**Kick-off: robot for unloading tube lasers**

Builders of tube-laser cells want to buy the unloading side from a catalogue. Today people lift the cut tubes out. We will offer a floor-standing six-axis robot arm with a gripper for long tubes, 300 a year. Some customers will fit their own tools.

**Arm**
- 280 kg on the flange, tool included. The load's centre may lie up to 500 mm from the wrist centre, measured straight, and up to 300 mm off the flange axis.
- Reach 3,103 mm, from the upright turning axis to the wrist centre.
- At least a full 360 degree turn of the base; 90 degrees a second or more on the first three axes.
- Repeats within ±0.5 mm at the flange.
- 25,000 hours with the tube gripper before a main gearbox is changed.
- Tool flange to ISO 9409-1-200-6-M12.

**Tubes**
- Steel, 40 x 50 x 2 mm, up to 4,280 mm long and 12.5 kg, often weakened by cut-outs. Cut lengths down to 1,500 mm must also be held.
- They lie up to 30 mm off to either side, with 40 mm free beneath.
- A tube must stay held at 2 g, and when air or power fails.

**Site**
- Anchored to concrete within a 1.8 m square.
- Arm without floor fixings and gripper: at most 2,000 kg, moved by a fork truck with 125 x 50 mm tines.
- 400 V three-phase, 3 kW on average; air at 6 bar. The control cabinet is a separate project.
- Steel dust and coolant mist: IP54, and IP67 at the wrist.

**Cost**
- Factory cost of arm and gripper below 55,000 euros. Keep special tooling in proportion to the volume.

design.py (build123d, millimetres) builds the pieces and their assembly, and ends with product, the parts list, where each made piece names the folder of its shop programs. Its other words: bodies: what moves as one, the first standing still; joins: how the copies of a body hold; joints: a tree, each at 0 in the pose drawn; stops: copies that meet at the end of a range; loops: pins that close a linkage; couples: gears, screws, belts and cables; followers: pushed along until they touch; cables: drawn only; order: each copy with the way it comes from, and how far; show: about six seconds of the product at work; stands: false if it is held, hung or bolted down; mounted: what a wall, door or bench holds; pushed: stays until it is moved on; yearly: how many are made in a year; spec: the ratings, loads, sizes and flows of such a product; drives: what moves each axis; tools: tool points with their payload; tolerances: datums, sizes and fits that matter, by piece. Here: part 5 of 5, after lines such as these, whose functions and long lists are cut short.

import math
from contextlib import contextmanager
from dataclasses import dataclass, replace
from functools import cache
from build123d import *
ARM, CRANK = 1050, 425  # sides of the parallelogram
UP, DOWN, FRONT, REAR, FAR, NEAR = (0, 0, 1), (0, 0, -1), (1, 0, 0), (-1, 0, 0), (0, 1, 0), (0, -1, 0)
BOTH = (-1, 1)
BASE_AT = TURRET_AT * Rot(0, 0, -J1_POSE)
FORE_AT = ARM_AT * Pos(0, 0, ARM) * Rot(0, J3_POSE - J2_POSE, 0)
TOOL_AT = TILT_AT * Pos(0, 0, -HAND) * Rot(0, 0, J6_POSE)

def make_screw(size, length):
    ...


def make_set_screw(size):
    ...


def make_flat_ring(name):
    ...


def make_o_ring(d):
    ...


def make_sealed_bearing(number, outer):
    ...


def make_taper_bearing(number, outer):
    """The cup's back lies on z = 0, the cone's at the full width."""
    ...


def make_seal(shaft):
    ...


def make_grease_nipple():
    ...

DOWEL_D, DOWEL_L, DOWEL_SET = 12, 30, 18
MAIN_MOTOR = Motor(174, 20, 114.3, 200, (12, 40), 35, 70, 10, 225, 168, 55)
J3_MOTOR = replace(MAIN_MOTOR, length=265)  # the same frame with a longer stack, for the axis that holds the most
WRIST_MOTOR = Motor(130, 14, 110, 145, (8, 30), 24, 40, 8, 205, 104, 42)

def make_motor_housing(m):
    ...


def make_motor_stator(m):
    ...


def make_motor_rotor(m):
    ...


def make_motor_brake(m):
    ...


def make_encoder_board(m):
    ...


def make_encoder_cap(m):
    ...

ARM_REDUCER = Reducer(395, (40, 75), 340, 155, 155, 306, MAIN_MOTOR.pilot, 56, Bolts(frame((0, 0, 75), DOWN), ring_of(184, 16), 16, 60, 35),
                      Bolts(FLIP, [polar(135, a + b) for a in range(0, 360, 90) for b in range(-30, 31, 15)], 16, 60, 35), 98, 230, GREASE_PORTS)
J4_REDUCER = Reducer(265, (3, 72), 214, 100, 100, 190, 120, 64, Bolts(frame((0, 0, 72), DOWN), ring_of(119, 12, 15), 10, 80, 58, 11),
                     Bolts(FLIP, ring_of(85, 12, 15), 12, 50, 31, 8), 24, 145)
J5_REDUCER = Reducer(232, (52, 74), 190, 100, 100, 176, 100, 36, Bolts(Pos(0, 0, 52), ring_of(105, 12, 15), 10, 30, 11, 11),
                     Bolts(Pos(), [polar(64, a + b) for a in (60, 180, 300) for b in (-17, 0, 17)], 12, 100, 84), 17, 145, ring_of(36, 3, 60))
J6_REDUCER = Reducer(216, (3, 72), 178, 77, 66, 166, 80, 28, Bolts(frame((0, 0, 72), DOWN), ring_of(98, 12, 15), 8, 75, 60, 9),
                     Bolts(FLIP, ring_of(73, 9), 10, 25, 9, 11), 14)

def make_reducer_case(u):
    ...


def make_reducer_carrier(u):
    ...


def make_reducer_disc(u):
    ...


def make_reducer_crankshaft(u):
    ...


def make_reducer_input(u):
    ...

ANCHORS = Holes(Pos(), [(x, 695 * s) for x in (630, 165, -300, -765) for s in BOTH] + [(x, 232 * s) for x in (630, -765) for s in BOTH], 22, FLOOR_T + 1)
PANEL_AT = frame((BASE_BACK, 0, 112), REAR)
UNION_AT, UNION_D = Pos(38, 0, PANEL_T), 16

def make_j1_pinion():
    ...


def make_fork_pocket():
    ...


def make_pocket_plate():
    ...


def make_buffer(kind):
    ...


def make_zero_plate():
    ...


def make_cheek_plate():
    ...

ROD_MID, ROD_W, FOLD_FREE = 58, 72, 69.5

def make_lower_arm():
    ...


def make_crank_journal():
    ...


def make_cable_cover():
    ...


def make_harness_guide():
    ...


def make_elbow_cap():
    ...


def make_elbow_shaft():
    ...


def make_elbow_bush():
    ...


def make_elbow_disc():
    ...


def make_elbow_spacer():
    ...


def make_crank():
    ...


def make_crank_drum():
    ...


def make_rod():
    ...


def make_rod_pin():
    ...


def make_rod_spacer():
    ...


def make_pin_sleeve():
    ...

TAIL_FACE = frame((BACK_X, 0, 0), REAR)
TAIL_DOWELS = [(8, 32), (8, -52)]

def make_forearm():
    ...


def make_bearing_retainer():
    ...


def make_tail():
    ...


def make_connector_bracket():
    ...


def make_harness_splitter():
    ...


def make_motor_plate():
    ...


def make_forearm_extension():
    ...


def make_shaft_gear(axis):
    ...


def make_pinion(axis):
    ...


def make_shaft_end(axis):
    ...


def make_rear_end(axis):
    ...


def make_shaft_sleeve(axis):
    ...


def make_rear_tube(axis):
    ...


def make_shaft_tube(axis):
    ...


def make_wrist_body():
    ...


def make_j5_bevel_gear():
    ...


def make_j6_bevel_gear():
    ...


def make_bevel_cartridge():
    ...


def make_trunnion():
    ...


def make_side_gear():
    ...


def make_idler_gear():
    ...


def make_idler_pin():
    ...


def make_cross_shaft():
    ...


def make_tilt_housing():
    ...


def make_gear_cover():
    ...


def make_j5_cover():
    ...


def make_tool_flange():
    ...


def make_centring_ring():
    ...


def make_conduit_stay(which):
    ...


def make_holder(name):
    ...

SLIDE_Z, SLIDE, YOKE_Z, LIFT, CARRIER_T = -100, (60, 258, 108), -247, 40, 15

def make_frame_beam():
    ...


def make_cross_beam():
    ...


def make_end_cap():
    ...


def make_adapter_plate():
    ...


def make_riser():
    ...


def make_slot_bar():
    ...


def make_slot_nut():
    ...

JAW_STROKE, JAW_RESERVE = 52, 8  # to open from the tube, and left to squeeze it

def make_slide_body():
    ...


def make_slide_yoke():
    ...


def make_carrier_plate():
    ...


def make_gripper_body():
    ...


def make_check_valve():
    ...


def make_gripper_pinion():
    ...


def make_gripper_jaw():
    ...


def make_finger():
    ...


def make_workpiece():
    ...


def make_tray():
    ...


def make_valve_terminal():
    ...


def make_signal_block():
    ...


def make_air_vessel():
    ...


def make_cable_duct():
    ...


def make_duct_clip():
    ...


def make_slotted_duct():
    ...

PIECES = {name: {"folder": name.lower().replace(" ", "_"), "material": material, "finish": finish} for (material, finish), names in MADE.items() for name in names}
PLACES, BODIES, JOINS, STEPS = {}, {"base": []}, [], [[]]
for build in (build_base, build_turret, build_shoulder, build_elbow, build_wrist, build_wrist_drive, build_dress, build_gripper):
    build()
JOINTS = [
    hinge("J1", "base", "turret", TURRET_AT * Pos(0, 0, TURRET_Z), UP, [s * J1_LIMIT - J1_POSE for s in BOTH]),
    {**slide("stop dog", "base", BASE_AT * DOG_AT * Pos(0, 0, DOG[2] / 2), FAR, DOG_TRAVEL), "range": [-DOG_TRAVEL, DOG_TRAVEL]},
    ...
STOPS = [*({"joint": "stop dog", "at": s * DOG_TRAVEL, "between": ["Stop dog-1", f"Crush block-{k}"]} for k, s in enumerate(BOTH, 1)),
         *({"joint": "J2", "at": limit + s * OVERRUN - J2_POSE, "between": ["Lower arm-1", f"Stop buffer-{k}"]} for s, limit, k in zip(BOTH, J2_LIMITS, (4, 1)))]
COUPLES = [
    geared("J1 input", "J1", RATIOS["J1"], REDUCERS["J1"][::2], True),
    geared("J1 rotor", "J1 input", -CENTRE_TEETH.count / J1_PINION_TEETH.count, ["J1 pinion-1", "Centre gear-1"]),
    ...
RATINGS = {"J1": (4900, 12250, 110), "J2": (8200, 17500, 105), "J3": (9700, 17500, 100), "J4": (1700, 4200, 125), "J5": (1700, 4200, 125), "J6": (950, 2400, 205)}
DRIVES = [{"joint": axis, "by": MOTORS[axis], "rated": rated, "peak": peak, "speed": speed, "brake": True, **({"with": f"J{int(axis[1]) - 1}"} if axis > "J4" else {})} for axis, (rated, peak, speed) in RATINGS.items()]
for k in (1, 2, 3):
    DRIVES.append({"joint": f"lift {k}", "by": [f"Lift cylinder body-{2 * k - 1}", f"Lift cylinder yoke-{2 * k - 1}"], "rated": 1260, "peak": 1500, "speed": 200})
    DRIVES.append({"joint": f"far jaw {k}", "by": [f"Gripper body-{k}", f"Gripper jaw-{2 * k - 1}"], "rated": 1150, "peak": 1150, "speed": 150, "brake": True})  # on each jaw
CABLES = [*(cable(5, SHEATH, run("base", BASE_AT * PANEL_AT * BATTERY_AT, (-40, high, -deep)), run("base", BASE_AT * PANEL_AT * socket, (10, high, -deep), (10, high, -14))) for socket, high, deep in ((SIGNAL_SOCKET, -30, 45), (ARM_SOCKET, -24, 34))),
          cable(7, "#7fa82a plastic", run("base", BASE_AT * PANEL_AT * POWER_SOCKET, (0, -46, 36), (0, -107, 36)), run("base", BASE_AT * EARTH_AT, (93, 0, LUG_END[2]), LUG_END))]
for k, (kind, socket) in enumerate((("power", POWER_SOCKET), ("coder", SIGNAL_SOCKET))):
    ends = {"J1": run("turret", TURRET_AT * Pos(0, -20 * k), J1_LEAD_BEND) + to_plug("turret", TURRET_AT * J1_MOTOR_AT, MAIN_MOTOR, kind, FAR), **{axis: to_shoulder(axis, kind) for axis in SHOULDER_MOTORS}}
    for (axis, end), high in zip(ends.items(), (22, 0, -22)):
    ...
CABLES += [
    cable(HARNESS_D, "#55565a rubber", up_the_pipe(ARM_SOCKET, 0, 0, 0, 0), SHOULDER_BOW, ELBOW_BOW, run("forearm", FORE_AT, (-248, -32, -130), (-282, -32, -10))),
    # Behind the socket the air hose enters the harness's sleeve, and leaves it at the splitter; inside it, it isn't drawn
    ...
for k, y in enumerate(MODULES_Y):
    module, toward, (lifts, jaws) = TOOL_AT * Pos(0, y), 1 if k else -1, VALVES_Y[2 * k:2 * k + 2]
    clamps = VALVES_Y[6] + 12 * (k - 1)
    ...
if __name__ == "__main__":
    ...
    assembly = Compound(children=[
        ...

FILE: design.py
        *[at * make_encoder_board(MAIN_MOTOR) for at in PLACES["Main motor encoder board"]],  # Main motor encoder board
        *[at * make_encoder_cap(MAIN_MOTOR) for at in PLACES["Main motor encoder cap"]],  # Main motor encoder cap
        PLACES["J1 pinion"][0] * make_j1_pinion(),  # J1 pinion-1
        PLACES["Set screw M10"][0] * make_set_screw(10),  # Set screw M10-1
        *[at * make_grease_nipple() for at in PLACES["Grease nipple"]],  # Grease nipple
        *[at * make_buffer("Stop buffer") for at in PLACES["Stop buffer"]],  # Stop buffer
        PLACES["Zero plate"][0] * make_zero_plate(),  # Zero plate-1
        *[at * make_pocket_plate() for at in PLACES["Pocket plate"]],  # Pocket plate
        *[at * make_fork_pocket() for at in PLACES["Fork pocket"]],  # Fork pocket
        PLACES["Lower arm"][0] * make_lower_arm(),  # Lower arm-1

        PLACES["Crank journal"][0] * make_crank_journal(),  # Crank journal-1
        PLACES["Fold buffer"][0] * make_buffer("Fold buffer"),  # Fold buffer-1
        PLACES["Harness clamp"][0] * make_holder("Harness clamp"),  # Harness clamp-1
        PLACES["Harness guide"][0] * make_harness_guide(),  # Harness guide-1
        PLACES["Crank drum"][0] * make_crank_drum(),  # Crank drum-1
        PLACES["Crank"][0] * make_crank(),  # Crank-1
        PLACES["Bearing 23026 outer ring"][0] * make_sealed_bearing(23026, True),  # Bearing 23026 outer ring-1
        PLACES["Bearing 23026 inner ring"][0] * make_sealed_bearing(23026, False),  # Bearing 23026 inner ring-1
        *[at * make_o_ring(340) for at in PLACES["O-ring 340"]],  # O-ring 340
        PLACES["J2 reducer input"][0] * make_reducer_input(ARM_REDUCER),  # J2 reducer input-1
        PLACES["J2 reducer case"][0] * make_reducer_case(ARM_REDUCER),  # J2 reducer case-1
        PLACES["J2 reducer carrier"][0] * make_reducer_carrier(ARM_REDUCER),  # J2 reducer carrier-1
        *[at * make_reducer_disc(ARM_REDUCER) for at in PLACES["J2 reducer disc"]],  # J2 reducer disc
        *[at * make_reducer_crankshaft(ARM_REDUCER) for at in PLACES["J2 reducer crankshaft"]],  # J2 reducer crankshaft
        *[at * make_o_ring(230) for at in PLACES["O-ring 230"]],  # O-ring 230
        *[at * make_cheek_plate() for at in PLACES["Cheek plate"]],  # Cheek plate
        *[at * make_holder("Lead clamp") for at in PLACES["Lead clamp"]],  # Lead clamp
        PLACES["J3 reducer input"][0] * make_reducer_input(ARM_REDUCER),  # J3 reducer input-1
        PLACES["J3 reducer case"][0] * make_reducer_case(ARM_REDUCER),  # J3 reducer case-1
        PLACES["J3 reducer carrier"][0] * make_reducer_carrier(ARM_REDUCER),  # J3 reducer carrier-1
        *[at * make_reducer_disc(ARM_REDUCER) for at in PLACES["J3 reducer disc"]],  # J3 reducer disc
        *[at * make_reducer_crankshaft(ARM_REDUCER) for at in PLACES["J3 reducer crankshaft"]],  # J3 reducer crankshaft
        PLACES["J3 motor housing"][0] * make_motor_housing(J3_MOTOR),  # J3 motor housing-1
        PLACES["J3 motor rotor"][0] * make_motor_rotor(J3_MOTOR),  # J3 motor rotor-1
        PLACES["J3 motor stator"][0] * make_motor_stator(J3_MOTOR),  # J3 motor stator-1
        PLACES["J3 motor brake"][0] * make_motor_brake(J3_MOTOR),  # J3 motor brake-1
        PLACES["J3 motor encoder board"][0] * make_encoder_board(J3_MOTOR),  # J3 motor encoder board-1
        PLACES["J3 motor encoder cap"][0] * make_encoder_cap(J3_MOTOR),  # J3 motor encoder cap-1
        PLACES["Cable cover"][0] * make_cable_cover(),  # Cable cover-1
        PLACES["Forearm"][0] * make_forearm(),  # Forearm-1
        *[at * make_elbow_bush() for at in PLACES["Elbow bush"]],  # Elbow bush
        PLACES["Elbow shaft"][0] * make_elbow_shaft(),  # Elbow shaft-1
        *[at * make_elbow_spacer() for at in PLACES["Elbow spacer"]],  # Elbow spacer
        *[at * make_seal(80) for at in PLACES["Seal 80"]],  # Seal 80
        *[at * make_taper_bearing(30214, True) for at in PLACES["Bearing 30214 outer ring"]],  # Bearing 30214 outer ring
        *[at * make_taper_bearing(30214, False) for at in PLACES["Bearing 30214 inner ring"]],  # Bearing 30214 inner ring
        *[at * make_elbow_disc() for at in PLACES["Elbow disc"]],  # Elbow disc
        *[at * make_flat_ring("Elbow shim") for at in PLACES["Elbow shim"]],  # Elbow shim
        *[at * make_elbow_cap() for at in PLACES["Elbow cap"]],  # Elbow cap
        PLACES["Tail"][0] * make_tail(),  # Tail-1
        PLACES["Rod"][0] * make_rod(),  # Rod-1
        *[at * make_taper_bearing(32008, True) for at in PLACES["Bearing 32008 outer ring"]],  # Bearing 32008 outer ring
        *[at * make_taper_bearing(32008, False) for at in PLACES["Bearing 32008 inner ring"]],  # Bearing 32008 inner ring
        *[at * make_seal(50) for at in PLACES["Seal 50"]],  # Seal 50
        *[at * make_rod_pin() for at in PLACES["Rod pin"]],  # Rod pin
        *[at * make_rod_spacer() for at in PLACES["Rod spacer"]],  # Rod spacer
        *[at * make_pin_sleeve() for at in PLACES["Pin sleeve"]],  # Pin sleeve
        PLACES["Bearing 6813 outer ring"][0] * make_sealed_bearing(6813, True),  # Bearing 6813 outer ring-1
        PLACES["Bearing 6813 inner ring"][0] * make_sealed_bearing(6813, False),  # Bearing 6813 inner ring-1
        *[at * make_bearing_retainer() for at in PLACES["Bearing retainer"]],  # Bearing retainer
        PLACES["J4 shaft sleeve"][0] * make_shaft_sleeve("J4"),  # J4 shaft sleeve-1
        PLACES["J4 rear tube"][0] * make_rear_tube("J4"),  # J4 rear tube-1
        PLACES["J4 shaft tube"][0] * make_shaft_tube("J4"),  # J4 shaft tube-1
        PLACES["J4 rear end"][0] * make_rear_end("J4"),  # J4 rear end-1
        PLACES["J4 shaft end"][0] * make_shaft_end("J4"),  # J4 shaft end-1
        PLACES["J4 shaft gear"][0] * make_shaft_gear("J4"),  # J4 shaft gear-1
        PLACES["O-ring 180"][0] * make_o_ring(180),  # O-ring 180-1
        PLACES["Forearm extension"][0] * make_forearm_extension(),  # Forearm extension-1
        PLACES["Bearing 6010 outer ring"][0] * make_sealed_bearing(6010, True),  # Bearing 6010 outer ring-1
        PLACES["Bearing 6010 inner ring"][0] * make_sealed_bearing(6010, False),  # Bearing 6010 inner ring-1
        *[at * make_flat_ring("Hard washer") for at in PLACES["Hard washer"]],  # Hard washer
        PLACES["Seal 60"][0] * make_seal(60),  # Seal 60-1
        PLACES["O-ring 214"][0] * make_o_ring(214),  # O-ring 214-1
        PLACES["J4 reducer input"][0] * make_reducer_input(J4_REDUCER),  # J4 reducer input-1
        PLACES["J4 reducer case"][0] * make_reducer_case(J4_REDUCER),  # J4 reducer case-1
        PLACES["J4 reducer carrier"][0] * make_reducer_carrier(J4_REDUCER),  # J4 reducer carrier-1
        *[at * make_reducer_disc(J4_REDUCER) for at in PLACES["J4 reducer disc"]],  # J4 reducer disc
        *[at * make_reducer_crankshaft(J4_REDUCER) for at in PLACES["J4 reducer crankshaft"]],  # J4 reducer crankshaft
        *[at * make_o_ring(145) for at in PLACES["O-ring 145"]],  # O-ring 145
        PLACES["Bevel cartridge"][0] * make_bevel_cartridge(),  # Bevel cartridge-1
        *[at * make_sealed_bearing(6910, True) for at in PLACES["Bearing 6910 outer ring"]],  # Bearing 6910 outer ring
        *[at * make_sealed_bearing(6910, False) for at in PLACES["Bearing 6910 inner ring"]],  # Bearing 6910 inner ring
        *[at * make_j5_bevel_gear() for at in PLACES["J5 bevel gear"]],  # J5 bevel gear
        PLACES["J5 bevel shim"][0] * make_flat_ring("J5 bevel shim"),  # J5 bevel shim-1
        *[at * make_j6_bevel_gear() for at in PLACES["J6 bevel gear"]],  # J6 bevel gear
        *[at * make_flat_ring("J6 bevel shim") for at in PLACES["J6 bevel shim"]],  # J6 bevel shim
        PLACES["Wrist body"][0] * make_wrist_body(),  # Wrist body-1
        PLACES["Tilt housing"][0] * make_tilt_housing(),  # Tilt housing-1
        *[at * make_trunnion() for at in PLACES["Trunnion"]],  # Trunnion
        *[at * make_cross_shaft() for at in PLACES["Cross shaft"]],  # Cross shaft
        PLACES["Bearing 6912 outer ring"][0] * make_sealed_bearing(6912, True),  # Bearing 6912 outer ring-1
        PLACES["Bearing 6912 inner ring"][0] * make_sealed_bearing(6912, False),  # Bearing 6912 inner ring-1
        *[at * make_side_gear() for at in PLACES["Side gear"]],  # Side gear
        PLACES["Idler pin"][0] * make_idler_pin(),  # Idler pin-1
        PLACES["Idler gear"][0] * make_idler_gear(),  # Idler gear-1
        PLACES["Gear cover"][0] * make_gear_cover(),  # Gear cover-1
        *[at * make_o_ring(190) for at in PLACES["O-ring 190"]],  # O-ring 190
        PLACES["J5 reducer input"][0] * make_reducer_input(J5_REDUCER),  # J5 reducer input-1
        PLACES["J5 reducer case"][0] * make_reducer_case(J5_REDUCER),  # J5 reducer case-1
        PLACES["J5 reducer carrier"][0] * make_reducer_carrier(J5_REDUCER),  # J5 reducer carrier-1
        *[at * make_reducer_disc(J5_REDUCER) for at in PLACES["J5 reducer disc"]],  # J5 reducer disc
        *[at * make_reducer_crankshaft(J5_REDUCER) for at in PLACES["J5 reducer crankshaft"]],  # J5 reducer crankshaft
        PLACES["J5 cover"][0] * make_j5_cover(),  # J5 cover-1
        PLACES["O-ring 178"][0] * make_o_ring(178),  # O-ring 178-1
        PLACES["J6 reducer input"][0] * make_reducer_input(J6_REDUCER),  # J6 reducer input-1
        PLACES["J6 reducer case"][0] * make_reducer_case(J6_REDUCER),  # J6 reducer case-1
        PLACES["J6 reducer carrier"][0] * make_reducer_carrier(J6_REDUCER),  # J6 reducer carrier-1
        *[at * make_reducer_disc(J6_REDUCER) for at in PLACES["J6 reducer disc"]],  # J6 reducer disc
        *[at * make_reducer_crankshaft(J6_REDUCER) for at in PLACES["J6 reducer crankshaft"]],  # J6 reducer crankshaft
        PLACES["Tool flange"][0] * make_tool_flange(),  # Tool flange-1
        PLACES["J5 shaft sleeve"][0] * make_shaft_sleeve("J5"),  # J5 shaft sleeve-1
        PLACES["J5 rear tube"][0] * make_rear_tube("J5"),  # J5 rear tube-1
        PLACES["J5 shaft tube"][0] * make_shaft_tube("J5"),  # J5 shaft tube-1
        PLACES["J5 rear end"][0] * make_rear_end("J5"),  # J5 rear end-1
        PLACES["J5 shaft end"][0] * make_shaft_end("J5"),  # J5 shaft end-1
        PLACES["J5 shaft gear"][0] * make_shaft_gear("J5"),  # J5 shaft gear-1
        PLACES["Bearing 6707 outer ring"][0] * make_sealed_bearing(6707, True),  # Bearing 6707 outer ring-1
        PLACES["Bearing 6707 inner ring"][0] * make_sealed_bearing(6707, False),  # Bearing 6707 inner ring-1
        PLACES["J6 shaft sleeve"][0] * make_shaft_sleeve("J6"),  # J6 shaft sleeve-1
        PLACES["J6 rear tube"][0] * make_rear_tube("J6"),  # J6 rear tube-1
        PLACES["J6 shaft tube"][0] * make_shaft_tube("J6"),  # J6 shaft tube-1
        PLACES["J6 rear end"][0] * make_rear_end("J6"),  # J6 rear end-1
        PLACES["J6 shaft end"][0] * make_shaft_end("J6"),  # J6 shaft end-1
        PLACES["J6 shaft gear"][0] * make_shaft_gear("J6"),  # J6 shaft gear-1
        PLACES["Bearing 6704 outer ring"][0] * make_sealed_bearing(6704, True),  # Bearing 6704 outer ring-1
        PLACES["Bearing 6704 inner ring"][0] * make_sealed_bearing(6704, False),  # Bearing 6704 inner ring-1
        PLACES["Motor plate"][0] * make_motor_plate(),  # Motor plate-1
        *[at * make_motor_housing(WRIST_MOTOR) for at in PLACES["Wrist motor housing"]],  # Wrist motor housing
        *[at * make_motor_rotor(WRIST_MOTOR) for at in PLACES["Wrist motor rotor"]],  # Wrist motor rotor
        *[at * make_motor_stator(WRIST_MOTOR) for at in PLACES["Wrist motor stator"]],  # Wrist motor stator
        *[at * make_motor_brake(WRIST_MOTOR) for at in PLACES["Wrist motor brake"]],  # Wrist motor brake
        *[at * make_encoder_board(WRIST_MOTOR) for at in PLACES["Wrist motor encoder board"]],  # Wrist motor encoder board
        *[at * make_encoder_cap(WRIST_MOTOR) for at in PLACES["Wrist motor encoder cap"]],  # Wrist motor encoder cap
        PLACES["J4 pinion"][0] * make_pinion("J4"),  # J4 pinion-1
        *[at * make_set_screw(8) for at in PLACES["Set screw M8"]],  # Set screw M8
        PLACES["J5 pinion"][0] * make_pinion("J5"),  # J5 pinion-1
        PLACES["J6 pinion"][0] * make_pinion("J6"),  # J6 pinion-1
        PLACES["Harness splitter"][0] * make_harness_splitter(),  # Harness splitter-1
        PLACES["Connector bracket"][0] * make_connector_bracket(),  # Connector bracket-1
        PLACES["Rear conduit stay"][0] * make_conduit_stay("rear"),  # Rear conduit stay-1
        *[at * make_holder("Conduit holder") for at in PLACES["Conduit holder"]],  # Conduit holder
        PLACES["Front conduit stay"][0] * make_conduit_stay("front"),  # Front conduit stay-1
        *[at * make_frame_beam() for at in PLACES["Frame beam"]],  # Frame beam
        *[at * make_slot_nut() for at in PLACES["Slot nut"]],  # Slot nut
        *[at * make_slotted_duct() for at in PLACES["Slotted duct"]],  # Slotted duct
        *[at * make_cross_beam() for at in PLACES["Cross beam"]],  # Cross beam
        *[at * make_slot_bar() for at in PLACES["Slot bar"]],  # Slot bar
        *[at * make_riser() for at in PLACES["Riser"]],  # Riser
        PLACES["Adapter plate"][0] * make_adapter_plate(),  # Adapter plate-1
        PLACES["Centring ring"][0] * make_centring_ring(),  # Centring ring-1
        *[at * make_slide_body() for at in PLACES["Lift cylinder body"]],  # Lift cylinder body
        *[at * make_slide_yoke() for at in PLACES["Lift cylinder yoke"]],  # Lift cylinder yoke
        *[at * make_gripper_body() for at in PLACES["Gripper body"]],  # Gripper body
        *[at * make_gripper_pinion() for at in PLACES["Gripper pinion"]],  # Gripper pinion
        *[at * make_gripper_jaw() for at in PLACES["Gripper jaw"]],  # Gripper jaw
        *[at * make_check_valve() for at in PLACES["Check valve"]],  # Check valve
        *[at * make_carrier_plate() for at in PLACES["Carrier plate"]],  # Carrier plate
        *[at * make_finger() for at in PLACES["Finger"]],  # Finger
        *[at * make_tray() for at in PLACES["Tray"]],  # Tray
        PLACES["Valve terminal"][0] * make_valve_terminal(),  # Valve terminal-1
        PLACES["Signal block"][0] * make_signal_block(),  # Signal block-1
        PLACES["Air vessel"][0] * make_air_vessel(),  # Air vessel-1
        PLACES["Cable duct"][0] * make_cable_duct(),  # Cable duct-1
        *[at * make_duct_clip() for at in PLACES["Duct clip"]],  # Duct clip
        *[at * make_end_cap() for at in PLACES["End cap"]],  # End cap
        PLACES["Workpiece"][0] * make_workpiece(),  # Workpiece-1
        *[at * make_screw(4, 8) for at in PLACES["Screw M4x8"]],  # Screw M4x8
        *[at * make_screw(4, 10) for at in PLACES["Screw M4x10"]],  # Screw M4x10
        *[at * make_screw(5, 12) for at in PLACES["Screw M5x12"]],  # Screw M5x12
        *[at * make_screw(6, 12) for at in PLACES["Screw M6x12"]],  # Screw M6x12
        *[at * make_screw(6, 16) for at in PLACES["Screw M6x16"]],  # Screw M6x16
        *[at * make_screw(6, 20) for at in PLACES["Screw M6x20"]],  # Screw M6x20
        *[at * make_screw(6, 55) for at in PLACES["Screw M6x55"]],  # Screw M6x55
        PLACES["Screw M8x12"][0] * make_screw(8, 12),  # Screw M8x12-1
        *[at * make_screw(8, 20) for at in PLACES["Screw M8x20"]],  # Screw M8x20
        *[at * make_screw(8, 25) for at in PLACES["Screw M8x25"]],  # Screw M8x25
        *[at * make_screw(8, 30) for at in PLACES["Screw M8x30"]],  # Screw M8x30
        *[at * make_screw(8, 60) for at in PLACES["Screw M8x60"]],  # Screw M8x60
        *[at * make_screw(8, 75) for at in PLACES["Screw M8x75"]],  # Screw M8x75
        *[at * make_screw(10, 20) for at in PLACES["Screw M10x20"]],  # Screw M10x20
        *[at * make_screw(10, 25) for at in PLACES["Screw M10x25"]],  # Screw M10x25
        *[at * make_screw(10, 30) for at in PLACES["Screw M10x30"]],  # Screw M10x30
        *[at * make_screw(10, 40) for at in PLACES["Screw M10x40"]],  # Screw M10x40
        *[at * make_screw(10, 55) for at in PLACES["Screw M10x55"]],  # Screw M10x55
        *[at * make_screw(10, 80) for at in PLACES["Screw M10x80"]],  # Screw M10x80
        *[at * make_screw(12, 40) for at in PLACES["Screw M12x40"]],  # Screw M12x40
        *[at * make_screw(12, 50) for at in PLACES["Screw M12x50"]],  # Screw M12x50
        *[at * make_screw(12, 55) for at in PLACES["Screw M12x55"]],  # Screw M12x55
        *[at * make_screw(12, 60) for at in PLACES["Screw M12x60"]],  # Screw M12x60
        *[at * make_screw(12, 90) for at in PLACES["Screw M12x90"]],  # Screw M12x90
        *[at * make_screw(12, 100) for at in PLACES["Screw M12x100"]],  # Screw M12x100
        *[at * make_screw(16, 40) for at in PLACES["Screw M16x40"]],  # Screw M16x40
        *[at * make_screw(16, 45) for at in PLACES["Screw M16x45"]],  # Screw M16x45
        *[at * make_screw(16, 60) for at in PLACES["Screw M16x60"]],  # Screw M16x60
        *[at * make_screw(16, 70) for at in PLACES["Screw M16x70"]],  # Screw M16x70
        *[at * make_screw(16, 90) for at in PLACES["Screw M16x90"]],  # Screw M16x90
        *[at * make_screw(20, 55) for at in PLACES["Screw M20x55"]],  # Screw M20x55
        *[at * make_screw(20, 80) for at in PLACES["Screw M20x80"]],  # Screw M20x80
    ])


def grippers(lift, jaws):
    return {name: value for k in (1, 2, 3) for name, value in ((f"lift {k}", lift), (f"far jaw {k}", jaws))}


product = {
    "name": "Six-axis parallel-link robot, 280 kg, with tube unloading gripper",
    "yearly": 300,
    "pieces": PIECES,
    "bodies": BODIES,
    "joins": JOINS,
    "joints": JOINTS,
    "loops": [{"between": ["rod", "forearm"], "at": (FORE_AT * Pos(-CRANK, ROD_MID)).position, "axis": FAR}],
    "couples": COUPLES,
    "followers": [{"joint": "stop dog", "between": ["Stop dog-1", "Stop pin-1"], "pushed": True}],
    "stops": STOPS,
    "drives": DRIVES,
    "tools": [{"on": "Tool flange-1", "at": TOOL_AT.position, "payload_kg": 280}],
    # All rails come from the controller's cabinet, where each has its fuse. Its stop buttons, and the gate of the fence that keeps
    #   hands from the links and jaws, open the contactors of the amplifiers and the brakes.
    # Power socket: 400 V three-phase from three amplifiers to the J1 to J3 motors, 27 A (J3 34 A) and 70 A for a second, on 80 A contacts
    #   and 10 mm2 (18 mm torsion cables, 360 degrees a metre); 90 V DC, 0.5 A from a brake output to each brake, and an earth core
    #   to each motor's housing, in the same cables.
    # Signal socket: 5 V, 0.3 A and a serial line from each of these amplifiers to its encoder (8 mm cables).
    # Arm socket: the same for J4 to J6, 8 A and 24 A for a second on 1.5 mm2, by the 32 mm harness to the splitter, then by 10 and 7 mm leads.
    # Earth: 16 mm2 from the cabinet to the lug on the base; it is drawn from the power socket's hood on
    # Battery box: 6 V from four D cells through its diode and fuse to the signal socket and the arm socket (5 mm leads), for all six encoders.
    # Gripper: 24 V, 2 A and fieldbus by the arm harness, the elbow's sockets and the conduit to the signal block, from there to the
    #   valve terminal (6 mm), each gripper's jaw sensors (5 mm) and the end lift's switches (8 mm). Air at 6 bar takes the same way, in blue hoses.
    # Gripper stop: the same buttons and gate cut a two-channel 24 V (yellow lead) to the safety exhaust valve, which shuts off supply and
    #   vessel and vents every valve. The check valves keep the air in the lifts and behind the jaws, which go on pressing with 1150 N
    "cables": CABLES,
    "order": STEPS[0],
    # Both of the tail's dowels take the rod's shear in a crash, so they are round, and their holes are held close in both pieces.
    "tolerances": {piece: {"features": [{"at": (TAIL_FACE * Pos(x, y, s * DOWEL_D / 2)).position, "d": DOWEL_D, "size": "H7", "position": 0.02} for x, y in TAIL_DOWELS]}
                   for piece, s in zip(("Forearm", "Tail"), BOTH)},
    "show": [
        {"move": {"J2": 8, "J3": 5, "J5": -5, **grippers(LIFT, JAW_STROKE)}, "seconds": 1},
        {"move": grippers(0, 0), "seconds": 0.5},
        {"move": {"J2": -35, "J3": -16, "J5": 16}, "seconds": 1.1},
        {"move": {"J1": -85, "J4": 20, "J5": -15, "J6": 30}, "seconds": 1.4},
        {"move": {"J2": 14, "J3": 22, "J4": 0, "J5": -22, "J6": -20}, "seconds": 1.1},
        {"move": {axis: 0 for axis in RATINGS}, "seconds": 1.5},
    ],
    "stands": False,
    "mounted": ["Floor plate-1", *(f"Anchor-{k + 1}" for k in range(len(ANCHORS.points)))],
    # 1600 kg of robot; the floor plate (450 kg) and the gripper with its tube (190 kg) are estimates
    "spec": {"grams": 2_240_000, "volts": 400, "watts": 3000, "mates": [["Tool flange-1", "PCD 200"]],
             # The air's way through the base's union; the rest of it lies in hoses and bought units
             "flows": [{"of": "air", "bar": 6, "bore": 6, **{end: (BASE_AT * PANEL_AT * UNION_AT * Pos(0, 0, z)).position for end, z in (("in", 20), ("out", -14))}}]},
}
